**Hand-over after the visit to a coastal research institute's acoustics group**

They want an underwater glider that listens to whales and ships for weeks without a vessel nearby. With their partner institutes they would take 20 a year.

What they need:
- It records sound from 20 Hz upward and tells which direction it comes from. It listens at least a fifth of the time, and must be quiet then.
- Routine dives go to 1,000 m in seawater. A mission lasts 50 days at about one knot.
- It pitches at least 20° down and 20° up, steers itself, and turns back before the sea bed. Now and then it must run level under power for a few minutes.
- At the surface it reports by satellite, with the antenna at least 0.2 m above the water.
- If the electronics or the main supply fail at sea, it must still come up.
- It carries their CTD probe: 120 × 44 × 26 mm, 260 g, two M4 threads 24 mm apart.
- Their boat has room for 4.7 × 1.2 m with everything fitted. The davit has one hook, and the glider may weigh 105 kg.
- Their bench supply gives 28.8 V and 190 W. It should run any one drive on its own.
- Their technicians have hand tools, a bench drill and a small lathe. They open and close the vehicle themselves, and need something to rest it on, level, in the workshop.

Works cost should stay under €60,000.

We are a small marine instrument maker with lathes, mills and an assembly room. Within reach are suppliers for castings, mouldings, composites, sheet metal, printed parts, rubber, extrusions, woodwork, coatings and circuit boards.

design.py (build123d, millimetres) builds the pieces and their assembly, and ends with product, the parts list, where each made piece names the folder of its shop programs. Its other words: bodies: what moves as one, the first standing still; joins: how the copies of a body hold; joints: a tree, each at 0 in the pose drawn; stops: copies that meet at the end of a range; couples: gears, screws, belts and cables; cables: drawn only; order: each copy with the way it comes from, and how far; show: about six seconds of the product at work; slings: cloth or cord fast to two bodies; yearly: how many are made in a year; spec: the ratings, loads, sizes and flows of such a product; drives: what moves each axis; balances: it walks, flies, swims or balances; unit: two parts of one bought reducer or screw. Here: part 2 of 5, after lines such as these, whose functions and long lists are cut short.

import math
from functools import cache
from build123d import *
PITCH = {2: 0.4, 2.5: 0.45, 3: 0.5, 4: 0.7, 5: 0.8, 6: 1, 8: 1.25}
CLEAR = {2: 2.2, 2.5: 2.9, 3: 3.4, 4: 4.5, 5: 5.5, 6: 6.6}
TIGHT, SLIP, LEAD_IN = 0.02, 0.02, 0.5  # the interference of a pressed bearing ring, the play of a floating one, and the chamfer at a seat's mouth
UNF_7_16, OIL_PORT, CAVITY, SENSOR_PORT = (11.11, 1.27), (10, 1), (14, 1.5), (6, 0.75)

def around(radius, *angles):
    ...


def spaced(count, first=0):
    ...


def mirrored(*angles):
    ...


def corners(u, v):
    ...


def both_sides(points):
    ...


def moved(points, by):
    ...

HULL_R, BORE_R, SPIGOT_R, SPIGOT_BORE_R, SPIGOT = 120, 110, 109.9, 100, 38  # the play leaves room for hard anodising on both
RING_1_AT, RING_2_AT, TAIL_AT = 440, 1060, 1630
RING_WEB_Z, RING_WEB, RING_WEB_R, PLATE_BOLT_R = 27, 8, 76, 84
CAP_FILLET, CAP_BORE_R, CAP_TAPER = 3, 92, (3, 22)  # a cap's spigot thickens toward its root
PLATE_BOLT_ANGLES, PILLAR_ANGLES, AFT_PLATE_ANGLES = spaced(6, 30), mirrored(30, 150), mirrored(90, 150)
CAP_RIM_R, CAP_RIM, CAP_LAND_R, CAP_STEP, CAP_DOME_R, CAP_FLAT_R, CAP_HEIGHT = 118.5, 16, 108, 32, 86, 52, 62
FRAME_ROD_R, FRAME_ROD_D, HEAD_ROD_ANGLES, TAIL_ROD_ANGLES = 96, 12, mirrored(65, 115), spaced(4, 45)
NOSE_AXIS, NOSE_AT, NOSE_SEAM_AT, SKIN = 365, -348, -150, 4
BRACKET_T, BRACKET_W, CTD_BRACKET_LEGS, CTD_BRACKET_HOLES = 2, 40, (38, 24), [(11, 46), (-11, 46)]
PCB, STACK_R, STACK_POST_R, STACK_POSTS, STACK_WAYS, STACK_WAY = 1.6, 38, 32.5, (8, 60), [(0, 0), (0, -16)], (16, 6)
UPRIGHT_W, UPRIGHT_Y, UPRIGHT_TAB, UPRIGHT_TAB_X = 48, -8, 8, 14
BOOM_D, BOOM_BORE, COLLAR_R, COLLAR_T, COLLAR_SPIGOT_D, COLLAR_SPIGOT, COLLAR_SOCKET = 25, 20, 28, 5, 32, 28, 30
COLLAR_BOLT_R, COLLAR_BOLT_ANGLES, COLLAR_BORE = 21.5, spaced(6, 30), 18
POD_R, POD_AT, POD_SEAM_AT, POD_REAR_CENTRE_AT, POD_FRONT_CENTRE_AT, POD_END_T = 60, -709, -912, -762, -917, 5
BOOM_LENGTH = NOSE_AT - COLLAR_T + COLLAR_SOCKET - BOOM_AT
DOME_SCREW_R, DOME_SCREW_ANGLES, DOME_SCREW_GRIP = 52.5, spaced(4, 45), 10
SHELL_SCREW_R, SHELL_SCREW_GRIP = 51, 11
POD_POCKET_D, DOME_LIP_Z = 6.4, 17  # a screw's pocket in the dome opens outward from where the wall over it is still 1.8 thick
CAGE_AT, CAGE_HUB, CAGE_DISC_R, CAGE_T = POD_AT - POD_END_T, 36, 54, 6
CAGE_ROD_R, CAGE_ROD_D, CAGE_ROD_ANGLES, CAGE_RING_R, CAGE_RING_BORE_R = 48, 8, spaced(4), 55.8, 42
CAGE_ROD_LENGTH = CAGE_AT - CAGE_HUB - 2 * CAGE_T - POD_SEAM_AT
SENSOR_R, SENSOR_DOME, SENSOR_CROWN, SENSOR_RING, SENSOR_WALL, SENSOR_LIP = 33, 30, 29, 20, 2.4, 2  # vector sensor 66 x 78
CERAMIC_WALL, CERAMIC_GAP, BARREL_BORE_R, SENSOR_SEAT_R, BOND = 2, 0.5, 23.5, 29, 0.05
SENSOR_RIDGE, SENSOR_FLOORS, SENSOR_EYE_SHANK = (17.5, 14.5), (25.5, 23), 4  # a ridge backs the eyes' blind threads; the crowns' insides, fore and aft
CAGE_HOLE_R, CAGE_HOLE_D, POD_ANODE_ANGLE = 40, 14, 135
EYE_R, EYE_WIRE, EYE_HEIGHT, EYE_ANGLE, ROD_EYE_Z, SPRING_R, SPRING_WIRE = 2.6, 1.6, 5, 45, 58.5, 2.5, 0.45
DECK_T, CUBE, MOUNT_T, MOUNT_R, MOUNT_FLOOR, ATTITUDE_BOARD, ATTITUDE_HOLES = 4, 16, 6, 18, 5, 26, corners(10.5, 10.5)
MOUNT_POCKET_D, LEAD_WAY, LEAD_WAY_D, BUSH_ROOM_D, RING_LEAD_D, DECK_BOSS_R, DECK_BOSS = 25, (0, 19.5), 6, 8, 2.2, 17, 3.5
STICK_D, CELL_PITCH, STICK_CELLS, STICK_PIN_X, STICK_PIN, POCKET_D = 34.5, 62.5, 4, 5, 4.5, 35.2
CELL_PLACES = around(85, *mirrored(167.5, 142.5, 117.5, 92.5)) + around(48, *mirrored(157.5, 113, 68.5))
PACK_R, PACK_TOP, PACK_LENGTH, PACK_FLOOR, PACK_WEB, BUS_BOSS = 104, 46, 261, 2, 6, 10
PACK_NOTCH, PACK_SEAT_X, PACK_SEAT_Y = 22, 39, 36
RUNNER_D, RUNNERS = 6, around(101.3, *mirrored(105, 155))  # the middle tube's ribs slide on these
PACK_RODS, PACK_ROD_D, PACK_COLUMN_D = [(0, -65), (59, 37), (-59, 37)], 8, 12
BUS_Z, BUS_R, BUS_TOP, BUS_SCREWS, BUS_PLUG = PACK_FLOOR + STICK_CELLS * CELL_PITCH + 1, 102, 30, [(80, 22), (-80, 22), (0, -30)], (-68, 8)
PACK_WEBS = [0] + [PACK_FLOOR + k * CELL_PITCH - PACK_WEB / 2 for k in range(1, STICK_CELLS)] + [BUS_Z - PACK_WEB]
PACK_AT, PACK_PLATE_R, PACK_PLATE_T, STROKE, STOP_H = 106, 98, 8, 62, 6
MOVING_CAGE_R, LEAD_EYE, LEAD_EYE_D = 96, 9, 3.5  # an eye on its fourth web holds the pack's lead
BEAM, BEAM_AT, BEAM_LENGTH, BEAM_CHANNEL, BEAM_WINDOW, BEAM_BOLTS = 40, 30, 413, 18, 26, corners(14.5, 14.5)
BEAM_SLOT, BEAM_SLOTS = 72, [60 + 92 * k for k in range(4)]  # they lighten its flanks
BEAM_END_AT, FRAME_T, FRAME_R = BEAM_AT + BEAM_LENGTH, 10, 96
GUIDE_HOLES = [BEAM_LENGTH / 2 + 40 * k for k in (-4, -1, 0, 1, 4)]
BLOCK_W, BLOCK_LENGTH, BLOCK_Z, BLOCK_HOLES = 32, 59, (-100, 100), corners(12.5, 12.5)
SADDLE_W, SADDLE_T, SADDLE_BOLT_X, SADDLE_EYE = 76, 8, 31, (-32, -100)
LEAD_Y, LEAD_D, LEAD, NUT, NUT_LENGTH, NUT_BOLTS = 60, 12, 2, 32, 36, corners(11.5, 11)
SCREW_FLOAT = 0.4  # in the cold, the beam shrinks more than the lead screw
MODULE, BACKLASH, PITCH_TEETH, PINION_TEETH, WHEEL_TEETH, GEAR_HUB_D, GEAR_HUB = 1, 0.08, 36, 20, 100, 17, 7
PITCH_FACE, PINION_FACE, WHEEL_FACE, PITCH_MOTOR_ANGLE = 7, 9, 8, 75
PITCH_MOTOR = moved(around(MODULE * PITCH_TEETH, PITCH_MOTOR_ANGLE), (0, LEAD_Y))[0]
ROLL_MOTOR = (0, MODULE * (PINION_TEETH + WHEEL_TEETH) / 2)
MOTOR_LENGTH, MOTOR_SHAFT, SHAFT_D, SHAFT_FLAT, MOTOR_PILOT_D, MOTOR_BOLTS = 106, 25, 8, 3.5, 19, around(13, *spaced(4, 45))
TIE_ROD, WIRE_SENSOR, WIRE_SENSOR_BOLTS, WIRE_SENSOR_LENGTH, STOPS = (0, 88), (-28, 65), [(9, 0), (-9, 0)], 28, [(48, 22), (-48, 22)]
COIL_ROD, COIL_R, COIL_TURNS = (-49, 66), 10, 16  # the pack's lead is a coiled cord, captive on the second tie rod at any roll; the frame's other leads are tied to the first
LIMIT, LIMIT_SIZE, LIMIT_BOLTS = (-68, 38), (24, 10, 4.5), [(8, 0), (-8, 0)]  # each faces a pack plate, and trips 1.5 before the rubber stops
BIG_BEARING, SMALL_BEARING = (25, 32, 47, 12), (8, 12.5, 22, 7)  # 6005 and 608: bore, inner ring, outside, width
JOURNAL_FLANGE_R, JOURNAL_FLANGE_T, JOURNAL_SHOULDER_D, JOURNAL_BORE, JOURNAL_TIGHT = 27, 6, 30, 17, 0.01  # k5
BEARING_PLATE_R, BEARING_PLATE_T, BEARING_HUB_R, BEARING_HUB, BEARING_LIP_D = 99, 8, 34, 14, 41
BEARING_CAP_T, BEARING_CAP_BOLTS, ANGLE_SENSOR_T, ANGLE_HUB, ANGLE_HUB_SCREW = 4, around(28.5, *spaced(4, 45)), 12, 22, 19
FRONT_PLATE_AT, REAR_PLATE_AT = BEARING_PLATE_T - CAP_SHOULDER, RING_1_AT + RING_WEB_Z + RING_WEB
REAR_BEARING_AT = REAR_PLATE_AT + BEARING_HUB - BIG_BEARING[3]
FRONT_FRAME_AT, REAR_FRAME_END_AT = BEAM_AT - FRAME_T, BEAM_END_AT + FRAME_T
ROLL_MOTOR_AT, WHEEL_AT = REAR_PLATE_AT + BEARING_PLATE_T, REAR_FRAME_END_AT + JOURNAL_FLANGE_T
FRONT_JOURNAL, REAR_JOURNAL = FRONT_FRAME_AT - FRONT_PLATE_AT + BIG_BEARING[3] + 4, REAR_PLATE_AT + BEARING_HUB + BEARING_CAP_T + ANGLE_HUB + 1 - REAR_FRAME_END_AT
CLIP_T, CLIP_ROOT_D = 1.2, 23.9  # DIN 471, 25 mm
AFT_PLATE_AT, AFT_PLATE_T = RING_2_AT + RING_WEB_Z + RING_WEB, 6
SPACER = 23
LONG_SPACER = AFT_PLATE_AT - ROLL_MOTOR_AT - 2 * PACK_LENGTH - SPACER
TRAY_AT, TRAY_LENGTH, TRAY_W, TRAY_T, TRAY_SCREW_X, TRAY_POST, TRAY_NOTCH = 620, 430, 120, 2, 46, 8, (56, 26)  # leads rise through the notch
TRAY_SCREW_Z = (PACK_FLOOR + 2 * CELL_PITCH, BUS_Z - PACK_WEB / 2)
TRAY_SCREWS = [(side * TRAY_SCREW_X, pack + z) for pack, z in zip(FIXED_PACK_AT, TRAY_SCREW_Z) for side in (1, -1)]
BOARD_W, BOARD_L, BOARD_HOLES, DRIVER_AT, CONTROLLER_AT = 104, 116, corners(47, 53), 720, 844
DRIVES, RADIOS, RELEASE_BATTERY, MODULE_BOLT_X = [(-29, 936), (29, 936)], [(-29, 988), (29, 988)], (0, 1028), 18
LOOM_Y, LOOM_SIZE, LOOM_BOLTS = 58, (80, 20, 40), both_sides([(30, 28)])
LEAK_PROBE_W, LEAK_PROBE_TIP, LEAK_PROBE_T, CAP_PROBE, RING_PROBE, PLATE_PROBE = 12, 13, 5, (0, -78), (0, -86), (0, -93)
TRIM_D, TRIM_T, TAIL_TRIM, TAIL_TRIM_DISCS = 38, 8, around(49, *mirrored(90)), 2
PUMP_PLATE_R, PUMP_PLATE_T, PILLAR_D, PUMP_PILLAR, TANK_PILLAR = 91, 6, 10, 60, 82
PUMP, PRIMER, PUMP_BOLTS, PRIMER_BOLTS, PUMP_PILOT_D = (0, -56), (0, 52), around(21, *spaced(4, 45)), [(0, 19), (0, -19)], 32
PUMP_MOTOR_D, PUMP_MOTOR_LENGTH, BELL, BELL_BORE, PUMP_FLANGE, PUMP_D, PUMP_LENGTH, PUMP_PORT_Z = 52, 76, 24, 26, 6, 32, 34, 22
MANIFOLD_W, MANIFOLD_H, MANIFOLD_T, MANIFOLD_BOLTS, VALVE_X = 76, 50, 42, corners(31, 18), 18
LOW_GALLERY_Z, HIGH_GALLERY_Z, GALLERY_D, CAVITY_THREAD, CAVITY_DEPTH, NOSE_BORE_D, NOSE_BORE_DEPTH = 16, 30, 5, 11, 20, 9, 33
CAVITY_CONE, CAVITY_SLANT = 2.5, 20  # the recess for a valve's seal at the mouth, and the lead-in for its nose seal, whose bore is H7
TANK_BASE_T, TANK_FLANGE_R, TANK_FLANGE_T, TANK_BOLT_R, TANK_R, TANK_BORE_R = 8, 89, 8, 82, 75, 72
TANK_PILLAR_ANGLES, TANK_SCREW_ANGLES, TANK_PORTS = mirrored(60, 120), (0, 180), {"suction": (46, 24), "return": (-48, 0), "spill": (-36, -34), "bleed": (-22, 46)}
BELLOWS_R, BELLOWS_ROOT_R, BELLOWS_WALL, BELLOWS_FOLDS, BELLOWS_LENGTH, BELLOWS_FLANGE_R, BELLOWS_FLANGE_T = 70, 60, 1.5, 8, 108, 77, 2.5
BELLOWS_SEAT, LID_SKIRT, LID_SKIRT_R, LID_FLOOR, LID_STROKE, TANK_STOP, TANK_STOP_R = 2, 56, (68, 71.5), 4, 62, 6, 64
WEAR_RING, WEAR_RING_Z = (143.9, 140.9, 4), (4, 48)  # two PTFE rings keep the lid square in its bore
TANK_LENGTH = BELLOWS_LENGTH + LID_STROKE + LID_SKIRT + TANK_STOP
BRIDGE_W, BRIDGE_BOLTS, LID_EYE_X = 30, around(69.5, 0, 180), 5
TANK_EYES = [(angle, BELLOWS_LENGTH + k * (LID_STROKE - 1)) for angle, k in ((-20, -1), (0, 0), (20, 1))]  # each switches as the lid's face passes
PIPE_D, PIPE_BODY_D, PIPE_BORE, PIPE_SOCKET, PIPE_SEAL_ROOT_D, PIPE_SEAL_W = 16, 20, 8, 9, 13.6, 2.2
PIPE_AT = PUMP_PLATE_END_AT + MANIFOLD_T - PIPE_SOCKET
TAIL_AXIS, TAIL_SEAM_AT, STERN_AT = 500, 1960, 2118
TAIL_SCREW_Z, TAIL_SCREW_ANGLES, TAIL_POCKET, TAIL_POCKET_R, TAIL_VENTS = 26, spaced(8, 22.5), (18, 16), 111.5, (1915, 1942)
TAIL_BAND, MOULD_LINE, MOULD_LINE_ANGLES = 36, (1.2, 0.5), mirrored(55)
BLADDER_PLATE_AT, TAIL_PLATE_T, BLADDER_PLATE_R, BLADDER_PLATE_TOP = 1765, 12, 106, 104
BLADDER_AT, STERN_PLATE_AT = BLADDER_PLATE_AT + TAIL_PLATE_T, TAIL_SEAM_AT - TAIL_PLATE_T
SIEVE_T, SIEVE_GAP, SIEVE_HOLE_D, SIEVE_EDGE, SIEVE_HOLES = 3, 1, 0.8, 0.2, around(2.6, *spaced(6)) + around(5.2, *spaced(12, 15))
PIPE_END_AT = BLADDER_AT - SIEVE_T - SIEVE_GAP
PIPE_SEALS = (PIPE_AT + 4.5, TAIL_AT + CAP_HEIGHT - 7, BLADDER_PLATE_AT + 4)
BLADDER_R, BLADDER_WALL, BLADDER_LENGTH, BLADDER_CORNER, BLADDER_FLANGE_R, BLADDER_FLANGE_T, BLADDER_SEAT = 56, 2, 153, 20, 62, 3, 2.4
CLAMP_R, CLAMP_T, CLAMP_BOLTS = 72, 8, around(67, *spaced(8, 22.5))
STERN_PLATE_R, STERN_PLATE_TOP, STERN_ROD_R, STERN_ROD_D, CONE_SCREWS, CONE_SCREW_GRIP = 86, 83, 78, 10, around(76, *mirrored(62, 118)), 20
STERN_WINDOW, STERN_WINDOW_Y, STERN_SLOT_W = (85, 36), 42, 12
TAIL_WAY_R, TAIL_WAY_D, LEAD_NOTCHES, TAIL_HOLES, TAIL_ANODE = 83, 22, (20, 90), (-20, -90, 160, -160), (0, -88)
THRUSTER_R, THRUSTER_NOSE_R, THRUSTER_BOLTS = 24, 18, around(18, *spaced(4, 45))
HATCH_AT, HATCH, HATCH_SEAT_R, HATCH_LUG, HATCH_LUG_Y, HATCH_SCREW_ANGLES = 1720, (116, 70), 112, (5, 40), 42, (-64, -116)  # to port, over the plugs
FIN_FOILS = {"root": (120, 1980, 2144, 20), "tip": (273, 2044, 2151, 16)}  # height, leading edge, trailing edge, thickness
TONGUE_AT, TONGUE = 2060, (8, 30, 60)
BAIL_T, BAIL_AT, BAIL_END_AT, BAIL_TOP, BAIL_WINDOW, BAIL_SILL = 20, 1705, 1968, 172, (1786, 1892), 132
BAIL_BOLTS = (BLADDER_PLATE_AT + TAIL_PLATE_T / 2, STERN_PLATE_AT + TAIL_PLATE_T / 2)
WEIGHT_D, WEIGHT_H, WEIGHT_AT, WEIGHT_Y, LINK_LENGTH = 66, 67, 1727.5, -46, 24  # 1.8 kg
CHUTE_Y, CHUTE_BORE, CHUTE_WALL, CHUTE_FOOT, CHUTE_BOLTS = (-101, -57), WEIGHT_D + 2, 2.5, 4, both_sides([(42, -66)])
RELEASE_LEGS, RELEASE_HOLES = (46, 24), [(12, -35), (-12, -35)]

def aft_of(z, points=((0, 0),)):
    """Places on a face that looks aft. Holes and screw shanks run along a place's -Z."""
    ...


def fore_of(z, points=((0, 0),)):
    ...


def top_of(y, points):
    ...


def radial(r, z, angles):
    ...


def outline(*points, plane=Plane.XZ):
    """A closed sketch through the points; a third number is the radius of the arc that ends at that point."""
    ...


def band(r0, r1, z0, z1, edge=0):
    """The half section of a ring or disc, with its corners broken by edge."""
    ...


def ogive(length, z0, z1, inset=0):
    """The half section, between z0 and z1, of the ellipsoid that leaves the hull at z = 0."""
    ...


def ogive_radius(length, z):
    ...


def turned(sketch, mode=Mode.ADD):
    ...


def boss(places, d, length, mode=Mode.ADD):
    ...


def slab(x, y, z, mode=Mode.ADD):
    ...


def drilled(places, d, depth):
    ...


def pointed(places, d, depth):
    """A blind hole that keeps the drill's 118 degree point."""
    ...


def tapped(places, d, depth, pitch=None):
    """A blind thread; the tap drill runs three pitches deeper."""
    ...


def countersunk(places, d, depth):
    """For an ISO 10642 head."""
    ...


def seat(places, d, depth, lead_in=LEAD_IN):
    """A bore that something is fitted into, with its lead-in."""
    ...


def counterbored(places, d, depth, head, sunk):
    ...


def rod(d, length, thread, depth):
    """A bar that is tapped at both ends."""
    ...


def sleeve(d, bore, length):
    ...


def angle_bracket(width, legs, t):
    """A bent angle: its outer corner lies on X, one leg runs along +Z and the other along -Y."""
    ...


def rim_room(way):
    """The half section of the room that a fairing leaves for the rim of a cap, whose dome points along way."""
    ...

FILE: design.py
def round_board(way):
    """A lead's plug passes the slot at way."""
    with BuildPart() as part:
        with BuildSketch():
            Circle(STACK_R)
            with Locations(way):
                SlotOverall(*STACK_WAY, mode=Mode.SUBTRACT)
            with Locations((UPRIGHT_TAB_X, UPRIGHT_Y - PCB / 2), (-UPRIGHT_TAB_X, UPRIGHT_Y - PCB / 2)):
                SlotCenterToCenter(UPRIGHT_TAB, PCB + 0.2, mode=Mode.SUBTRACT)
        extrude(amount=PCB)
        drilled(aft_of(PCB, around(STACK_POST_R, *spaced(3))), 3.2, PCB)
    return part.part


def make_digital_board():
    return round_board(STACK_WAYS[1])


def make_power_board():
    return round_board(STACK_WAYS[0])


def analogue_outline():
    """The upright board, with two tabs at each end for the round boards' slots."""
    x, a, b, high = UPRIGHT_W / 2, UPRIGHT_TAB_X + UPRIGHT_TAB / 2, UPRIGHT_TAB_X - UPRIGHT_TAB / 2, STACK_POSTS[1]
    foot = [(-x, 0), (-a, 0), (-a, -PCB), (-b, -PCB), (-b, 0), (b, 0), (b, -PCB), (a, -PCB), (a, 0), (x, 0)]
    return foot + [(-u, high - v) for u, v in foot]


def make_analogue_board():
    with BuildPart() as part:
        extrude(outline(*analogue_outline(), plane=Plane.XY), PCB, dir=(0, 0, 1))
    return part.part


# ---------------------------------------------------------------- Boom and pod

def make_boom():
    return sleeve(BOOM_D, BOOM_BORE, BOOM_LENGTH)


def make_boom_flange():
    r, socket, floor = COLLAR_SPIGOT_D / 2 - 0.03, BOOM_D / 2 + 0.05, COLLAR_SOCKET - COLLAR_T
    with BuildPart() as part:
        turned(outline((socket + 0.5, -COLLAR_T), (COLLAR_R - 1, -COLLAR_T), (COLLAR_R, 1 - COLLAR_T), (COLLAR_R, 0), (r, 0), (r, COLLAR_SPIGOT - 0.5),
                       (r - 0.5, COLLAR_SPIGOT), (COLLAR_BORE / 2, COLLAR_SPIGOT), (COLLAR_BORE / 2, floor), (socket, floor), (socket, 0.5 - COLLAR_T)))
        drilled(aft_of(0, around(COLLAR_BOLT_R, *COLLAR_BOLT_ANGLES)), CLEAR[4], COLLAR_T)
    return part.part


def capsule(r, end, mouth):
    """The half section of a barrel that closes in a hemisphere about z = 0, cut flat at z = end."""
    return outline((0, mouth), (r, mouth), (r, 0), *([(math.sqrt(r * r - end * end), end, -r)] if end < r else []), (0, end, -r) if end == r else (0, end))


def make_pod_shell():
    end, mouth = POD_AT - POD_REAR_CENTRE_AT, POD_SEAM_AT - POD_REAR_CENTRE_AT
    disc, screws = CAGE_AT - CAGE_HUB - POD_REAR_CENTRE_AT, around(SHELL_SCREW_R, *DOME_SCREW_ANGLES)
    with BuildPart() as part:
        turned(capsule(POD_R, end, mouth))
        with BuildPart(mode=Mode.SUBTRACT):
            revolve(capsule(POD_R - SKIN, end - POD_END_T, mouth), Axis.Z)
            with Locations(*aft_of(disc, screws)):
                Cylinder(5.5, POD_R, align=(Align.CENTER, Align.CENTER, Align.MIN), mode=Mode.SUBTRACT)
        counterbored(aft_of(disc + POD_R, screws), 3, POD_R, POD_POCKET_D, POD_R - SHELL_SCREW_GRIP)
        drilled(aft_of(end), COLLAR_SPIGOT_D + 0.5, POD_END_T)
        drilled(aft_of(end, around(COLLAR_BOLT_R, *COLLAR_BOLT_ANGLES)), CLEAR[4], POD_END_T)
        drilled([p for z in (-10, mouth + 20) for p in radial(POD_R, z, [180])], 5, SKIN + 1)  # flood holes
        drilled([Rot(-45, 0, 0) * Pos(0, 0, POD_R)], 5, SKIN + 1)  # air hole
    return part.part


def make_pod_dome():
    mouth, screws = POD_FRONT_CENTRE_AT - POD_SEAM_AT, around(DOME_SCREW_R, *DOME_SCREW_ANGLES)
    with BuildPart() as part:
        turned(capsule(POD_R, POD_R, mouth))
        with BuildPart(mode=Mode.SUBTRACT):
            revolve(capsule(POD_R - SKIN, POD_R - SKIN, mouth), Axis.Z)
            with Locations(*aft_of(mouth, screws)):
                Cylinder(5.5, POD_R, align=(Align.CENTER, Align.CENTER, Align.MIN), mode=Mode.SUBTRACT)
        counterbored(aft_of(mouth + POD_R, screws), 3, POD_R, POD_POCKET_D, POD_R - DOME_SCREW_GRIP)
        with BuildSketch(Plane.XY.offset(DOME_LIP_Z)):
            with PolarLocations(POD_R, len(DOME_SCREW_ANGLES), 90 - DOME_SCREW_ANGLES[0]):
                SlotCenterToCenter(2 * (POD_R - DOME_SCREW_R), POD_POCKET_D)
        extrude(amount=POD_R, mode=Mode.SUBTRACT)
    return part.part


def make_cage_base():
    end = CAGE_HUB + CAGE_T
    with BuildPart() as part:
        turned(outline((COLLAR_SPIGOT_D / 2 + 0.5, 0), (COLLAR_R - 1, 0), (COLLAR_R, 1), (COLLAR_R, CAGE_HUB), (CAGE_DISC_R, CAGE_HUB), (CAGE_DISC_R, end),
                       (COLLAR_SPIGOT_D / 2 + 0.5, end), (COLLAR_SPIGOT_D / 2, end - 0.5), (COLLAR_SPIGOT_D / 2, 0.5)))
        tapped(fore_of(0, around(COLLAR_BOLT_R, *COLLAR_BOLT_ANGLES)), 4, 12)
        countersunk(fore_of(CAGE_HUB, around(CAGE_ROD_R, *CAGE_ROD_ANGLES)), 4, CAGE_T)
        drilled(aft_of(end, around(CAGE_HOLE_R, *spaced(4, POD_ANODE_ANGLE)[1:])), CAGE_HOLE_D, CAGE_T)
        drilled(aft_of(end, around(SHELL_SCREW_R, *DOME_SCREW_ANGLES)), 3, CAGE_T)
        drilled(aft_of(end, around(CAGE_HOLE_R, POD_ANODE_ANGLE)), 5, CAGE_T)
    return part.part


def make_cage_rod():
    with BuildPart() as part:
        add(rod(CAGE_ROD_D, CAGE_ROD_LENGTH, 4, 12))
        drilled(top_of(CAGE_ROD_D / 2, [(0, CAGE_ROD_LENGTH / 2 + side * ROD_EYE_Z) for side in (1, -1)]), 3, CAGE_ROD_D)
    return part.part


def make_cage_ring():
    with BuildPart() as part:
        turned(band(CAGE_RING_BORE_R, CAGE_RING_R, 0, CAGE_T, 0.4))
        countersunk(fore_of(0, around(CAGE_ROD_R, *CAGE_ROD_ANGLES)), 4, CAGE_T)
        drilled(fore_of(0, around(DOME_SCREW_R, *DOME_SCREW_ANGLES)), 3, CAGE_T)
    return part.part


def eye_seats():
    """Where the four eyes stand on a sensor shell."""
    return [Rot(0, 0, -a) * Pos(0, SENSOR_R - SENSOR_DOME, 0) * Rot(-EYE_ANGLE, 0, 0) * Pos(0, 0, SENSOR_DOME) for a in CAGE_ROD_ANGLES]


def sensor_shell(floor):
    """A thin dome, whose rim is bonded to the deck's barrel."""
    (ridge, step), centre, inner = SENSOR_RIDGE, SENSOR_R - SENSOR_DOME, SENSOR_DOME - SENSOR_WALL
    with BuildPart() as part:
        turned(outline((0, 0), (SENSOR_R, 0), (centre + math.sqrt(SENSOR_DOME ** 2 - SENSOR_CROWN ** 2), SENSOR_CROWN, -SENSOR_DOME), (0, SENSOR_CROWN)))
        with BuildPart(mode=Mode.SUBTRACT):
            revolve(outline((0, 0), (SENSOR_SEAT_R, 0), (SENSOR_SEAT_R, step), (ridge, step), (ridge, floor), (0, floor)), Axis.Z)
            revolve(outline((0, 0), (centre + inner, 0), (centre, inner, -inner), (0, inner)), Axis.Z, mode=Mode.INTERSECT)
        tapped(eye_seats(), 3, SENSOR_EYE_SHANK + 2 * PITCH[3])
    return part.part


def make_fore_sensor_shell():
    return sensor_shell(SENSOR_FLOORS[0])


def make_aft_sensor_shell():
    with BuildPart() as part:
        add(sensor_shell(SENSOR_FLOORS[1]))
        drilled(aft_of(SENSOR_CROWN), OIL_PORT[0], 8)
    return part.part


def make_sensor_deck():
    """A cup. Its barrel backs the ceramic ring and keeps the shells apart; its floor carries the accelerometer inside and the preamplifier outside."""
    barrel, lip, end = SENSOR_R - CERAMIC_WALL - BOND, SENSOR_SEAT_R - BOND, -SENSOR_RING - SENSOR_LIP
    with BuildPart() as part:
        turned(outline((0, 0), (BARREL_BORE_R, 0), (BARREL_BORE_R, end), (lip - 0.3, end), (lip, end + 0.3), (lip, -SENSOR_RING), (barrel, -SENSOR_RING),
                       (barrel, 0), (lip, 0), (lip, DECK_T - 0.3), (lip - 0.3, DECK_T), (0, DECK_T)))
        turned(band(MOUNT_POCKET_D / 2, DECK_BOSS_R, DECK_T, DECK_T + DECK_BOSS))
        drilled(aft_of(DECK_T + DECK_BOSS, [LEAD_WAY]), BUSH_ROOM_D, DECK_BOSS)
        drilled(aft_of(DECK_T), CLEAR[5], DECK_T)
        drilled(aft_of(DECK_T, [LEAD_WAY]), LEAD_WAY_D, DECK_T)
        drilled(aft_of(DECK_T + DECK_BOSS, ATTITUDE_HOLES), 2, DECK_T + DECK_BOSS)
        drilled(radial(barrel, -SENSOR_RING / 2, [0]), RING_LEAD_D, barrel - BARREL_BORE_R + 1)  # for the ring's lead
    return part.part


def make_sensor_mount():
    with BuildPart() as part:
        turned(band(0, MOUNT_R, 0, MOUNT_T, 0.3))
        drilled(aft_of(MOUNT_T), MOUNT_POCKET_D, MOUNT_T - MOUNT_FLOOR)  # keeps the board's tracks off the metal
        countersunk(aft_of(MOUNT_FLOOR), 4, MOUNT_FLOOR)
        drilled(aft_of(MOUNT_T, ATTITUDE_HOLES), 2, MOUNT_T)
    return part.part


def sensor_board():
    with BuildPart() as part:
        slab((-ATTITUDE_BOARD / 2, ATTITUDE_BOARD / 2), (-ATTITUDE_BOARD / 2, ATTITUDE_BOARD / 2), (0, PCB))
        drilled(aft_of(PCB, ATTITUDE_HOLES), CLEAR[2], PCB)
    return part.part


def make_attitude_board():
    return sensor_board()


def make_preamplifier_board():
    return sensor_board()


# ---------------------------------------------------------------- Battery packs

def pack_section(radius, z=0):
    """A disc that is cut flat on top and notched for the beam and the saddle."""
    with BuildSketch(Plane.XY.offset(z)) as sketch:
        Circle(radius)
        for x, y in ((radius, PACK_TOP), (PACK_SEAT_X, PACK_SEAT_Y), (PACK_NOTCH, -PACK_NOTCH)):
            with Locations((0, y)):
                Rectangle(2 * x, 2 * radius, align=(Align.CENTER, Align.MIN), mode=Mode.SUBTRACT)
    return sketch.sketch


def cage(radius, runners=()):
    with BuildPart() as part:
        for z in PACK_WEBS:
            extrude(pack_section(radius, z), PACK_WEB)
        boss(aft_of(0, PACK_RODS), PACK_COLUMN_D, PACK_LENGTH)
        for place in aft_of(0, runners):
            boss([place], RUNNER_D, BUS_Z)
        boss(fore_of(BUS_Z, BUS_SCREWS), 7, BUS_BOSS)
        drilled(aft_of(BUS_Z, CELL_PLACES), POCKET_D, BUS_Z - PACK_FLOOR)
        drilled(fore_of(0, CELL_PLACES), POCKET_D - 10, PACK_FLOOR)
        drilled(fore_of(0, PACK_RODS), PACK_ROD_D + 0.5, PACK_LENGTH)
        drilled(aft_of(BUS_Z, BUS_SCREWS), 2.3, BUS_BOSS)
    return part.part


def make_cell_cage():
    with BuildPart() as part:
        add(cage(PACK_R, RUNNERS))
        drilled(top_of(PACK_TOP, [(side * TRAY_SCREW_X, z) for z in TRAY_SCREW_Z for side in (1, -1)]), 2.3, 8.5)
    return part.part


def make_moving_cage():
    """Its rim stays inside the sticks, so that the pack enters the first ring."""
    x, z = BUS_PLUG[0], PACK_WEBS[3]
    with BuildPart() as part:
        add(cage(MOVING_CAGE_R))
        slab((x - LEAD_EYE / 2, x + LEAD_EYE / 2), (PACK_TOP, PACK_TOP + LEAD_EYE), (z, z + PACK_WEB))
        drilled(fore_of(z, [(x, PACK_TOP + LEAD_EYE / 2)]), LEAD_EYE_D, PACK_WEB)
    return part.part


def make_bus_board():
    with BuildPart() as part:
        with BuildSketch():
            Circle(BUS_R)
            for x, y in ((BUS_R, BUS_TOP), (PACK_NOTCH + 1, -PACK_NOTCH - 1)):
                with Locations((0, y)):
                    Rectangle(2 * x, 2 * BUS_R, align=(Align.CENTER, Align.MIN), mode=Mode.SUBTRACT)
        extrude(amount=PCB)
        drilled(aft_of(PCB, PACK_RODS[:1]), PACK_COLUMN_D + 1, PCB)
        drilled(aft_of(PCB, BUS_SCREWS), 3.2, PCB)
        drilled(aft_of(PCB, [(x + side * STICK_PIN_X, y) for x, y in CELL_PLACES for side in (1, -1)]), 1.3, PCB)
    return part.part


def make_pack_plate():
    with BuildPart() as part:
        extrude(pack_section(PACK_PLATE_R), PACK_PLATE_T)
        countersunk(aft_of(PACK_PLATE_T, PACK_RODS), 5, PACK_PLATE_T)
        tapped(top_of(PACK_SEAT_Y, [(side * SADDLE_BOLT_X, PACK_PLATE_T / 2) for side in (1, -1)]), 4, 10)
    return part.part


def make_pack_rod():
    return rod(PACK_ROD_D, PACK_LENGTH, 5, 14)


def make_long_pack_rod():
    return rod(PACK_ROD_D, AFT_PLATE_AT - ROLL_MOTOR_AT, 5, 14)


def make_pack_spacer():
    return sleeve(PACK_COLUMN_D, PACK_ROD_D + 0.5, SPACER)


def make_long_pack_spacer():
    return sleeve(PACK_COLUMN_D, PACK_ROD_D + 0.5, LONG_SPACER)


def make_aft_pack_plate():
    with BuildPart() as part:
        extrude(pack_section(BEARING_PLATE_R), AFT_PLATE_T)
        drilled(aft_of(AFT_PLATE_T, PACK_RODS + around(PLATE_BOLT_R, *AFT_PLATE_ANGLES)), CLEAR[5], AFT_PLATE_T)
        drilled(aft_of(AFT_PLATE_T, [PLATE_PROBE, *LOOM_BOLTS]), 3, AFT_PLATE_T)
    return part.part


def make_trim_weight():
    with BuildPart() as part:
        boss(aft_of(0), TRIM_D, TRIM_T)
        drilled(aft_of(TRIM_T), CLEAR[6], TRIM_T)
    return part.part


def tray_posts():
    return [p for z in (DRIVER_AT, CONTROLLER_AT) for p in moved(BOARD_HOLES, (0, z))]


def module_bolts():
    return [(x + side * MODULE_BOLT_X, z) for x, z in [*DRIVES, *RADIOS, RELEASE_BATTERY] for side in (1, -1)]


def make_tray():
    with BuildPart() as part:
        slab((-TRAY_W / 2, TRAY_W / 2), (0, TRAY_T), (0, TRAY_LENGTH))
        slab((-TRAY_NOTCH[0] / 2, TRAY_NOTCH[0] / 2), (0, TRAY_T), (0, TRAY_NOTCH[1]), Mode.SUBTRACT)
        fillet(part.edges().filter_by(Axis.Y), 4)
        drilled(top_of(TRAY_T, moved(TRAY_SCREWS + module_bolts(), (0, -TRAY_AT))), CLEAR[3], TRAY_T)
        drilled(top_of(TRAY_T, moved(tray_posts(), (0, -TRAY_AT))), 4.2, TRAY_T)
    return part.part


def tray_board():
    with BuildPart() as part:
        slab((-BOARD_W / 2, BOARD_W / 2), (-BOARD_L / 2, BOARD_L / 2), (0, PCB))
        drilled(aft_of(PCB, BOARD_HOLES), 3.2, PCB)
    return part.part


def make_driver_board():
    return tray_board()


def make_controller_board():
    return tray_board()


# ---------------------------------------------------------------- Attitude module

def bearing_plate(radius):
    with BuildPart() as part:
        turned(band(0, radius, 0, BEARING_PLATE_T, 0.5))
        turned(band(0, BEARING_HUB_R, 0, BEARING_HUB))
    return part.part


def make_front_bearing_plate():
    """Its bearing floats, since the hull shortens at depth; the wide lead-in finds it as the cap goes on."""
    with BuildPart() as part:
        add(bearing_plate(CAP_BORE_R - 1))
        seat(fore_of(0), BIG_BEARING[2] + SLIP, BEARING_HUB, lead_in=2)
        countersunk(fore_of(0, around(PLATE_BOLT_R, *PLATE_BOLT_ANGLES)), 5, BEARING_PLATE_T)
        drilled(fore_of(0, around(62, 0, *mirrored(60, 120))), 46, BEARING_PLATE_T)
        drilled(fore_of(0, [CAP_PROBE]), 3, BEARING_PLATE_T)
    return part.part

def make_rear_bearing_plate():
    with BuildPart() as part:
        add(bearing_plate(BEARING_PLATE_R))
        seat(aft_of(BEARING_HUB), BIG_BEARING[2] - TIGHT, BIG_BEARING[3])
        drilled(fore_of(0), BEARING_LIP_D, BEARING_HUB)
        drilled(fore_of(0, around(PLATE_BOLT_R, *PLATE_BOLT_ANGLES)), CLEAR[5], BEARING_PLATE_T)
        countersunk(fore_of(0, PACK_RODS), 5, BEARING_PLATE_T)
        seat(aft_of(BEARING_PLATE_T, [ROLL_MOTOR]), MOTOR_PILOT_D + 0.1, BEARING_PLATE_T)
        drilled(fore_of(0, moved(MOTOR_BOLTS, ROLL_MOTOR)), CLEAR[3], BEARING_PLATE_T)
        drilled(fore_of(0, around(60, *mirrored(97, 140))), 36, BEARING_PLATE_T)
        tapped(aft_of(BEARING_HUB, BEARING_CAP_BOLTS), 3, 10)
        drilled(fore_of(0, [PLATE_PROBE]), 3, BEARING_PLATE_T)
    return part.part


def make_bearing_cap():
    with BuildPart() as part:
        turned(band(BEARING_LIP_D / 2, BEARING_HUB_R, 0, BEARING_CAP_T, 0.3))
        drilled(fore_of(0, BEARING_CAP_BOLTS), CLEAR[3], BEARING_CAP_T)
    return part.part


def make_beam():
    half, channel = BEAM / 2, BEAM_CHANNEL / 2
    with BuildPart() as part:
        slab((-half, half), (-half, half), (0, BEAM_LENGTH))
        slab((-channel, channel), (-half, channel), (0, BEAM_LENGTH), Mode.SUBTRACT)
        with BuildSketch(Plane.YZ):
            with Locations((0, BEAM_LENGTH)):
                SlotOverall(2 * BEAM_WINDOW, BEAM_CHANNEL - 1, rotation=90)
            with Locations(*[(0, z) for z in BEAM_SLOTS]):
                SlotOverall(BEAM_SLOT, BEAM_CHANNEL - 1, rotation=90)
        extrude(amount=half, both=True, mode=Mode.SUBTRACT)
        tapped(fore_of(0, BEAM_BOLTS) + aft_of(BEAM_LENGTH, BEAM_BOLTS), 5, 16)
        drilled(top_of(half, [(0, z) for z in GUIDE_HOLES]), 3, half - channel)
    return part.part


def frame_plate(inner, outer, end_float=0):
    """An end plate of the roll frame; inner(points) and outer(points) give places on its two faces."""
    with BuildPart() as part:
        with BuildSketch() as section:
            Circle(FRAME_R)
            Polygon((-24, -32), (24, -32), (FRAME_R, 50), (FRAME_R, FRAME_R + 1), (-FRAME_R, FRAME_R + 1), (-FRAME_R, 50), align=None, mode=Mode.INTERSECT)
            fillet(section.vertices(), 8)
        extrude(amount=FRAME_T)
        seat(outer([(0, 0)]), BIG_BEARING[0], FRAME_T)
        drilled(inner(BEAM_BOLTS), CLEAR[5], FRAME_T)
        seat(inner([(0, LEAD_Y)]), SMALL_BEARING[2] + SLIP, SMALL_BEARING[3] + end_float)
        drilled(inner([(0, LEAD_Y)]), SMALL_BEARING[2] - 4, FRAME_T)
        countersunk(outer([TIE_ROD, COIL_ROD]), 5, FRAME_T)
        drilled(inner(moved(LIMIT_BOLTS, LIMIT)), 3, FRAME_T)
    return part.part


def make_front_frame_plate():
    with BuildPart() as part:
        add(frame_plate(lambda p: aft_of(FRAME_T, p), lambda p: fore_of(0, p)))
        seat(aft_of(FRAME_T, [PITCH_MOTOR]), MOTOR_PILOT_D + 0.1, FRAME_T)
        countersunk(fore_of(0, moved(MOTOR_BOLTS, PITCH_MOTOR) + moved(WIRE_SENSOR_BOLTS, WIRE_SENSOR)), 3, FRAME_T)
    return part.part


def make_rear_frame_plate():
    return frame_plate(lambda p: fore_of(0, p), lambda p: aft_of(FRAME_T, p), SCREW_FLOAT)


def make_tie_rod():
    return rod(PACK_ROD_D, BEAM_LENGTH, 5, 14)


def journal(shoulder, end):
    """A hollow stub: its pilot enters the frame plate below z = 0, and the bearing sits between shoulder and a circlip."""
    clip = shoulder + BIG_BEARING[3]
    r, pilot, bore, step = (BIG_BEARING[0] + JOURNAL_TIGHT) / 2, BIG_BEARING[0] / 2 - 0.02, JOURNAL_BORE / 2, JOURNAL_SHOULDER_D / 2 - 0.02
    with BuildPart() as part:
        turned(outline((bore + 1, -FRAME_T), (pilot - 0.5, -FRAME_T), (pilot, 0.5 - FRAME_T), (pilot, 0), (JOURNAL_FLANGE_R, 0), (JOURNAL_FLANGE_R, JOURNAL_FLANGE_T),
                       (step, JOURNAL_FLANGE_T), (step, shoulder), (r, shoulder), (r, end - 1), (r - 0.6, end), (bore + 1, end), (bore, end - 1), (bore, 1 - FRAME_T)))
        turned(band(CLIP_ROOT_D / 2, BIG_BEARING[0], clip, clip + CLIP_T + 0.1), Mode.SUBTRACT)
        drilled(fore_of(0, BEAM_BOLTS), CLEAR[5], JOURNAL_FLANGE_T)
    return part.part


def make_front_journal():
    return journal(FRONT_FRAME_AT - FRONT_PLATE_AT, FRONT_JOURNAL)


def make_rear_journal():
    return journal(REAR_BEARING_AT - REAR_FRAME_END_AT, REAR_JOURNAL)


def gear_section(teeth, z):
    """Involute teeth of 20 degrees, with one tooth on +X."""
    pitch_r = MODULE * teeth / 2
    base, root, tip = pitch_r * math.cos(math.radians(20)), pitch_r - 1.25 * MODULE, pitch_r + MODULE

    def half_angle(r):
        involute = lambda a: math.tan(a) - a
        return (math.pi * MODULE / 2 - BACKLASH) / (2 * pitch_r) + involute(math.radians(20)) - involute(math.acos(min(base / r, 1)))

    with BuildSketch(Plane.XY.offset(z)) as sketch:
        with BuildLine():
            for k in range(teeth):
                point = lambda r, side, n=k: (r * math.cos(math.tau * n / teeth + side * half_angle(r)), r * math.sin(math.tau * n / teeth + side * half_angle(r)))
                ThreePointArc(point(root, -1), point(pitch_r, -1), point(tip, -1))
                Line(point(tip, -1), point(tip, 1))
                ThreePointArc(point(tip, 1), point(pitch_r, 1), point(root, 1))
                Line(point(root, 1), point(root, -1, k + 1))
        make_face()
    return sketch.sketch


def hub_gear(teeth, face):
    """Teeth from z = 0, then a hub with a set screw that bears on the shaft's flat."""
    with BuildPart() as part:
        extrude(gear_section(teeth, 0), face)
        boss(aft_of(face), GEAR_HUB_D, GEAR_HUB)
        seat(aft_of(face + GEAR_HUB), SHAFT_D + 0.02, face + GEAR_HUB)
        drilled(top_of(GEAR_HUB_D / 2, [(0, face + GEAR_HUB / 2)]), 4, GEAR_HUB_D / 2)
    return part.part


def make_pitch_gear():
    return hub_gear(PITCH_TEETH, PITCH_FACE)


def make_roll_pinion():
    return hub_gear(PINION_TEETH, PINION_FACE)


def make_roll_wheel():
    with BuildPart() as part:
        extrude(gear_section(WHEEL_TEETH, 0), WHEEL_FACE)
        seat(fore_of(0), JOURNAL_SHOULDER_D, WHEEL_FACE)
        drilled(fore_of(0, BEAM_BOLTS), CLEAR[5], WHEEL_FACE)
        drilled(fore_of(0, around(36, *spaced(8))), 16, WHEEL_FACE)
    return part.part


def block_bolts():
    return [p for z in BLOCK_Z for p in moved(BLOCK_HOLES, (0, z))]


def saddle_bolts():
    return corners(SADDLE_BOLT_X, (PACK_LENGTH + PACK_PLATE_T) / 2)


def make_saddle():
    half = PACK_LENGTH / 2 + PACK_PLATE_T
    with BuildPart() as part:
        slab((-SADDLE_W / 2, SADDLE_W / 2), (0, SADDLE_T), (-half, half))
        fillet(part.edges().filter_by(Axis.Y), 2)
        countersunk(top_of(SADDLE_T, block_bolts()), 3, SADDLE_T)
        drilled(top_of(SADDLE_T, saddle_bolts()), CLEAR[4], SADDLE_T)
        drilled(top_of(SADDLE_T, NUT_BOLTS), 4, SADDLE_T)
        drilled(top_of(SADDLE_T, [SADDLE_EYE]), 3, SADDLE_T)
    return part.part


# ---------------------------------------------------------------- Buoyancy unit

HOSE_WAYS = {"suction": TANK_PORTS["suction"], "spill": (-34, PUMP[1]), "return": (-76, 0)}
HOSE_WAY_D = 13


def make_pump_plate():
    with BuildPart() as part:
        turned(band(0, PUMP_PLATE_R, 0, PUMP_PLATE_T))
        drilled(fore_of(0, around(PLATE_BOLT_R, *PILLAR_ANGLES)), 5.8, PUMP_PLATE_T)  # wide, so that the oil pipe places the manifold before these screws are tightened
        drilled(fore_of(0, around(TANK_BOLT_R, *TANK_PILLAR_ANGLES)), CLEAR[5], PUMP_PLATE_T)
        drilled(fore_of(0, moved(PUMP_BOLTS, PUMP) + MANIFOLD_BOLTS), CLEAR[4], PUMP_PLATE_T)
        drilled(fore_of(0, moved(PRIMER_BOLTS, PRIMER)), 3, PUMP_PLATE_T)
        drilled(fore_of(0, [PUMP]), PUMP_PILOT_D + 0.3, PUMP_PLATE_T)
        drilled(fore_of(0, [PRIMER]), 29, PUMP_PLATE_T)
        drilled(fore_of(0, [(VALVE_X, 0), (-VALVE_X, 0)]), 24, PUMP_PLATE_T)
        drilled(fore_of(0, HOSE_WAYS.values()), HOSE_WAY_D, PUMP_PLATE_T)
    return part.part


def make_pump_pillar():
    return rod(PILLAR_D, PUMP_PILLAR, 5, 14)


def make_tank_pillar():
    return rod(PILLAR_D, TANK_PILLAR, 5, 14)


def make_bell_housing():
    r, pilot, bore = PUMP_MOTOR_D / 2, PUMP_PILOT_D / 2, BELL_BORE / 2
    with BuildPart() as part:
        turned(outline((bore, -2.5), (pilot - 0.5, -2.5), (pilot, -2), (pilot, 0), (r, 0), (r, BELL), (bore + 0.5, BELL), (bore, BELL - 0.5)))
        drilled(aft_of(BELL, PUMP_BOLTS), CLEAR[4], BELL)
        drilled(radial(r, BELL / 2, [180]), 12, r)  # a key reaches the coupling here
    return part.part


def make_manifold():
    """Two valve cavities cross the low gallery and end in the high one, which feeds the oil pipe."""
    valves, side = fore_of(0, [(VALVE_X, 0), (-VALVE_X, 0)]), MANIFOLD_W / 2
    mouths = radial(side, HIGH_GALLERY_Z, [90]) + radial(side, LOW_GALLERY_Z, [-90])
    with BuildPart() as part:
        slab((-side, side), (-MANIFOLD_H / 2, MANIFOLD_H / 2), (0, MANIFOLD_T))
        drilled(valves, CAVITY[0], CAVITY_THREAD)
        drilled(valves, CAVITY[0] - CAVITY[1], CAVITY_DEPTH)
        drilled(valves, NOSE_BORE_D, NOSE_BORE_DEPTH)
        for d, depth in ((CAVITY[0], 0), (NOSE_BORE_D, CAVITY_DEPTH)):
            with Locations(*valves), Locations((0, 0, -depth)):
                Cone(d / 2, d / 2 + CAVITY_CONE * math.tan(math.radians(CAVITY_SLANT)), CAVITY_CONE, align=(Align.CENTER, Align.CENTER, Align.MAX), mode=Mode.SUBTRACT)
        tapped(mouths, OIL_PORT[0], 8, OIL_PORT[1])
        drilled(mouths, GALLERY_D, side + VALVE_X)
        seat(aft_of(MANIFOLD_T), PIPE_D, MANIFOLD_T - HIGH_GALLERY_Z - 1)
        tapped(fore_of(0, MANIFOLD_BOLTS), 4, 11)
    return part.part


def make_tank_base():
    with BuildPart() as part:
        turned(band(0, TANK_FLANGE_R, 0, TANK_BASE_T, 0.5))
        drilled(fore_of(0, around(TANK_BOLT_R, *TANK_PILLAR_ANGLES)), CLEAR[5], TANK_BASE_T)
        drilled(fore_of(0, around(TANK_BOLT_R, *TANK_SCREW_ANGLES)), 5, TANK_BASE_T)
        drilled(aft_of(TANK_BASE_T, TANK_PORTS.values()), OIL_PORT[0], TANK_BASE_T)
    return part.part


def make_tank_shell():
    """Its recess squeezes the bellows' flange, and the lip at the far end stops the lid."""
    recess, stop = BELLOWS_FLANGE_R + 0.2, TANK_LENGTH - TANK_STOP
    with BuildPart() as part:
        turned(outline((recess, 0), (TANK_FLANGE_R, 0), (TANK_FLANGE_R, TANK_FLANGE_T), (TANK_R, TANK_FLANGE_T), (TANK_R, TANK_LENGTH - 0.5),
                       (TANK_R - 0.5, TANK_LENGTH), (TANK_STOP_R, TANK_LENGTH), (TANK_STOP_R, stop), (TANK_BORE_R, stop),
                       (TANK_BORE_R, BELLOWS_SEAT + 0.5), (TANK_BORE_R + 0.5, BELLOWS_SEAT), (recess, BELLOWS_SEAT)))
        drilled(fore_of(0, around(TANK_BOLT_R, *TANK_PILLAR_ANGLES, *TANK_SCREW_ANGLES)), CLEAR[5], TANK_FLANGE_T)
        drilled([radial(TANK_R, z, [angle])[0] for angle, z in TANK_EYES], SENSOR_PORT[0], 6)
        drilled(aft_of(TANK_LENGTH, BRIDGE_BOLTS), 3, TANK_STOP)
    return part.part


def make_tank_lid():
    """A piston with a long skirt. The stem meets the tank's base when the tank is empty."""
    (inner, r), stem = LID_SKIRT_R, BELLOWS_LENGTH - LID_STROKE
    with BuildPart() as part:
        turned(outline((0, -stem), (9, -stem), (10, 1 - stem), (10, 0), (r - 0.5, 0), (r, 0.5), (r, LID_SKIRT - 0.5), (r - 0.5, LID_SKIRT),
                       (inner, LID_SKIRT), (inner, LID_FLOOR), (0, LID_FLOOR)))
        for z in WEAR_RING_Z:
            turned(band(WEAR_RING[1] / 2, TANK_BORE_R, z - 0.1, z + WEAR_RING[2] + 0.1), Mode.SUBTRACT)
        tapped(aft_of(LID_FLOOR, [(-LID_EYE_X, 0)]), 3, 7)
    return part.part


def make_tank_bridge():
    """Spans the shell's open end, and carries the draw-wire sensor that reads the lid's place."""
    with BuildPart() as part:
        with BuildSketch():
            SlotOverall(2 * TANK_R, BRIDGE_W, rotation=90)
        extrude(amount=BRACKET_T)
        drilled(fore_of(0, BRIDGE_BOLTS + WIRE_SENSOR_BOLTS), CLEAR[3], BRACKET_T)
    return part.part


def bellows_folds():
    first, last = BELLOWS_FLANGE_T, BELLOWS_LENGTH - BELLOWS_WALL
    step = (last - first) / (2 * BELLOWS_FOLDS)
    return [(BELLOWS_R if k % 2 else BELLOWS_ROOT_R, first + k * step) for k in range(2 * BELLOWS_FOLDS + 1)]


def make_bellows():
    """Its flanks are 191 long in all, so they are still folded when the tank is full."""
    folds = bellows_folds()
    wall = BELLOWS_WALL * math.dist(folds[0], folds[1]) / (folds[1][1] - folds[0][1])
    inner = BELLOWS_ROOT_R - wall
    with BuildPart() as part:
        turned(outline((inner, 0), (BELLOWS_FLANGE_R, 0), (BELLOWS_FLANGE_R, BELLOWS_FLANGE_T), *folds, (BELLOWS_R, folds[-1][1]),
                       (BELLOWS_R, BELLOWS_LENGTH), (inner, BELLOWS_LENGTH), *[(r - wall, z) for r, z in folds[::-1]]))
    return part.part


def make_oil_pipe():
    r, body, bore = PIPE_D / 2 - 0.03, PIPE_BODY_D / 2, PIPE_BORE / 2
    first, second, end = TAIL_AT + CAP_HEIGHT - PIPE_AT, BLADDER_PLATE_AT - PIPE_AT, PIPE_END_AT - PIPE_AT
    with BuildPart() as part:
        turned(outline((bore, 0), (r - 0.5, 0), (r, 1), (r, first), (body, first), (body, second), (r, second), (r, end - 1), (r - 0.5, end), (bore, end)))
        for z in PIPE_SEALS:
            turned(band(PIPE_SEAL_ROOT_D / 2, body, z - PIPE_AT - PIPE_SEAL_W / 2, z - PIPE_AT + PIPE_SEAL_W / 2), Mode.SUBTRACT)
    return part.part


def make_bladder():
    cup = lambda r, length, corner: outline((0, 0), (r, 0), (r, length - corner), (r - corner, length, -corner), (0, length))
    with BuildPart() as part:
        turned(cup(BLADDER_R + BLADDER_WALL, BLADDER_LENGTH + BLADDER_WALL, BLADDER_CORNER + BLADDER_WALL))
        turned(band(0, BLADDER_FLANGE_R, 0, BLADDER_FLANGE_T))
        turned(cup(BLADDER_R, BLADDER_LENGTH, BLADDER_CORNER), Mode.SUBTRACT)
    return part.part


def make_clamp_ring():
    bore, recess = BLADDER_R + BLADDER_WALL + 0.3, BLADDER_FLANGE_R + 1
    with BuildPart() as part:
        turned(outline((recess, 0), (CLAMP_R, 0), (CLAMP_R, CLAMP_T - 0.5), (CLAMP_R - 0.5, CLAMP_T), (bore + 1.5, CLAMP_T), (bore, CLAMP_T - 1.5),
                       (bore, BLADDER_SEAT), (recess, BLADDER_SEAT)))
        drilled(aft_of(CLAMP_T, CLAMP_BOLTS), CLEAR[4], CLAMP_T)
    return part.part


# ---------------------------------------------------------------- Tail

def tail_plate(radius, top):
    """A disc with a flat on top, tapped there for the lifting bail."""
    with BuildPart() as part:
        turned(band(0, radius, 0, TAIL_PLATE_T))
        slab((-radius, radius), (top, radius), (0, TAIL_PLATE_T), Mode.SUBTRACT)
        tapped(top_of(top, [(0, TAIL_PLATE_T / 2)]), 6, 14)
        drilled(fore_of(0, around(STERN_ROD_R, *TAIL_ROD_ANGLES)), CLEAR[5], TAIL_PLATE_T)
    return part.part


def make_bladder_plate():
    with BuildPart() as part:
        add(tail_plate(BLADDER_PLATE_R, BLADDER_PLATE_TOP))
        seat(fore_of(0), PIPE_D, TAIL_PLATE_T - SIEVE_T)
        seat(aft_of(TAIL_PLATE_T, SIEVE_HOLES), SIEVE_HOLE_D, SIEVE_T, SIEVE_EDGE)
        drilled(fore_of(0, around(FRAME_ROD_R, *TAIL_ROD_ANGLES)), CLEAR[6], TAIL_PLATE_T)
        drilled(aft_of(TAIL_PLATE_T, CLAMP_BOLTS), 4, TAIL_PLATE_T)
        drilled(aft_of(TAIL_PLATE_T, [TAIL_ANODE]), 5, TAIL_PLATE_T)
        drilled(fore_of(0, around(TAIL_WAY_R, *TAIL_HOLES)), TAIL_WAY_D, TAIL_PLATE_T)
        with BuildSketch():
            for angle in LEAD_NOTCHES:  # the antenna's and the thruster's leads are laid in from the rim
                with Locations(*around(TAIL_WAY_R + 15, angle)):
                    SlotCenterToCenter(30, TAIL_WAY_D, rotation=90 - angle)
        extrude(amount=TAIL_PLATE_T, mode=Mode.SUBTRACT)
        tapped(fore_of(0, RELEASE_HOLES + CHUTE_BOLTS), 4, 7)
    return part.part


def make_stern_plate():
    """The thruster's plug passes the upper window, and its lead slips down the slot."""
    with BuildPart() as part:
        add(tail_plate(STERN_PLATE_R, STERN_PLATE_TOP))
        drilled(aft_of(TAIL_PLATE_T, CONE_SCREWS), 4, TAIL_PLATE_T)
        drilled(fore_of(0, THRUSTER_BOLTS), CLEAR[4], TAIL_PLATE_T)
        with BuildSketch():
            with Locations((0, STERN_WINDOW_Y)):
                SlotOverall(*STERN_WINDOW)
            with Locations((0, STERN_WINDOW_Y / 2)):
                SlotCenterToCenter(STERN_WINDOW_Y, STERN_SLOT_W, rotation=90)
        extrude(amount=TAIL_PLATE_T, mode=Mode.SUBTRACT)
        drilled(aft_of(TAIL_PLATE_T, TAIL_TRIM), 6, TAIL_PLATE_T)
    return part.part


def make_tail_rod():
    return rod(FRAME_ROD_D, BLADDER_PLATE_AT - TAIL_AT - CAP_STEP, 6, 15)


def make_stern_rod():
    return rod(STERN_ROD_D, STERN_PLATE_AT - BLADDER_AT, 5, 14)


def make_release_bracket():
    with BuildPart() as part:
        add(angle_bracket(BRACKET_W, RELEASE_LEGS, BRACKET_T))
        drilled(aft_of(BRACKET_T, moved(RELEASE_HOLES, (0, -WEIGHT_Y - LINK_LENGTH - BRACKET_T))), CLEAR[4], BRACKET_T)
        drilled(top_of(0, [(0, BLADDER_PLATE_AT - WEIGHT_AT)]), CLEAR[5], BRACKET_T)
    return part.part


def make_drop_weight():
    with BuildPart() as part:
        turned(band(0, WEIGHT_D / 2, -WEIGHT_H, 0, 1.5))
        tapped(aft_of(0), 5, 11)
        pointed(fore_of(-WEIGHT_H, both_sides([(15, 0)])), 5.5, 6)  # for a pin spanner
    return part.part


def make_weight_chute():
    """Leads the drop weight out through the skin at any pitch. Its foot lies on the bladder plate, at z = 0."""
    (low, high), (x, y) = CHUTE_Y, CHUTE_BOLTS[0]
    mouth = top_of(low, [(0, WEIGHT_AT - BLADDER_PLATE_AT)])
    with BuildPart() as part:
        slab((-x - 6, x + 6), (y - 8, y + 8), (-CHUTE_FOOT, 0))
        slab((-8, 8), CHUTE_Y, (-CHUTE_FOOT, 0))
        boss(mouth, CHUTE_BORE + 2 * CHUTE_WALL, high - low)
        boss(mouth, CHUTE_BORE, high - low, Mode.SUBTRACT)
        drilled(aft_of(0, CHUTE_BOLTS), CLEAR[4], CHUTE_FOOT)
    return part.part


def hatch_room(play):
    """What lies outside the hatch's seat, within its outline."""
    with BuildPart() as part:
        with BuildSketch(radial(0, HATCH_AT - TAIL_AT, [-90])[0]):
            RectangleRounded(HATCH[0] + 2 * play, HATCH[1] + 2 * play, 10 + play)
        extrude(amount=HULL_R + 1)
        turned(band(0, HATCH_SEAT_R, 0, BLADDER_AT - TAIL_AT), Mode.SUBTRACT)
    return part.part


def hatch_screws():
    return radial(ogive_radius(TAIL_AXIS, HATCH_AT - TAIL_AT), HATCH_AT - TAIL_AT, HATCH_SCREW_ANGLES)


def make_hatch():
    with BuildPart() as part:
        turned(ogive(TAIL_AXIS, 0, BLADDER_AT - TAIL_AT))
        add(hatch_room(0), mode=Mode.INTERSECT)
        countersunk(hatch_screws(), 3, 2 * SKIN)
    return part.part


def make_tail_fairing():
    length, land, hatch = TAIL_SEAM_AT - TAIL_AT, CAP_LAND_R + 0.3, HATCH_AT - TAIL_AT
    with BuildPart() as part:
        turned(ogive(TAIL_AXIS, 0, length))
        for angle in MOULD_LINE_ANGLES:
            with BuildSketch(Plane.XZ.rotated((0, 0, 90 - angle))):
                Rectangle(2 * HULL_R, length, align=Align.MIN)
                Ellipse(HULL_R - MOULD_LINE[1], TAIL_AXIS - MOULD_LINE[1], mode=Mode.SUBTRACT)
            extrude(amount=MOULD_LINE[0] / 2, both=True, mode=Mode.SUBTRACT)
        turned(ogive(TAIL_AXIS, TAIL_BAND, length, SKIN), Mode.SUBTRACT)
        turned(band(0, land, 0, TAIL_BAND), Mode.SUBTRACT)
        turned(rim_room(1), Mode.SUBTRACT)
        with BuildSketch(*radial(TAIL_POCKET_R, TAIL_SCREW_Z, TAIL_SCREW_ANGLES)):
            RectangleRounded(*TAIL_POCKET, 3)
        extrude(amount=HULL_R - TAIL_POCKET_R + 1, mode=Mode.SUBTRACT)
        drilled(radial(TAIL_POCKET_R, TAIL_SCREW_Z, TAIL_SCREW_ANGLES), CLEAR[5], 5)
        for z in BAIL_BOLTS:
            slab((-BAIL_T / 2 - 0.5, BAIL_T / 2 + 0.5), (STERN_PLATE_TOP - 5, HULL_R), (z - TAIL_AT - 16, z - TAIL_AT + 14), Mode.SUBTRACT)
        drilled([p for z in TAIL_VENTS for p in radial(HULL_R, z - TAIL_AT, mirrored(18))], 5, 40)
        drilled(radial(HULL_R, WEIGHT_AT - TAIL_AT, [180]), CHUTE_BORE + 4, 20)  # the drop weight leaves here
        with BuildPart():
            revolve(band(HATCH_SEAT_R - HATCH_LUG[0], HATCH_SEAT_R + SKIN, hatch - HATCH_LUG[1] / 2, hatch + HATCH_LUG[1] / 2), Axis.Z)
            slab((-HULL_R, 0), (-HATCH[0] / 2 - 8, HATCH[0] / 2 + 8), (0, length), Mode.INTERSECT)
            slab((-HULL_R, 0), (-HATCH_LUG_Y, HATCH_LUG_Y), (0, length), Mode.SUBTRACT)
        add(hatch_room(0.4), mode=Mode.SUBTRACT)
        drilled(radial(HATCH_SEAT_R, hatch, HATCH_SCREW_ANGLES), 4, HATCH_LUG[0] + 1)
    return part.part


def foil(height, leading, trailing, thickness):
    """A symmetric fin section at that height; z counts from the tail's joint."""
    chord, z = trailing - leading, leading - TAIL_AT
    side = [(0.75, z + chord), (0.3 * thickness, z + 0.72 * chord), (0.5 * thickness, z + 0.32 * chord), (0.33 * thickness, z + 0.07 * chord)]
    with BuildSketch(Plane(origin=(0, height, 0), x_dir=(1, 0, 0), z_dir=(0, -1, 0))) as sketch:
        with BuildLine():
            Spline(*side, (0, z), *[(-x, v) for x, v in side[::-1]])
            Line((-side[0][0], side[0][1]), side[0])
        make_face()
    return sketch.sketch


def tongue(play=0):
    return ((-TONGUE[0] / 2 - play, TONGUE[0] / 2 + play), (FIN_FOILS["root"][0], FIN_FOILS["root"][0] + TONGUE[1] + play),
            (TONGUE_AT - TAIL_AT - TONGUE[2] / 2 - play, TONGUE_AT - TAIL_AT + TONGUE[2] / 2 + play))
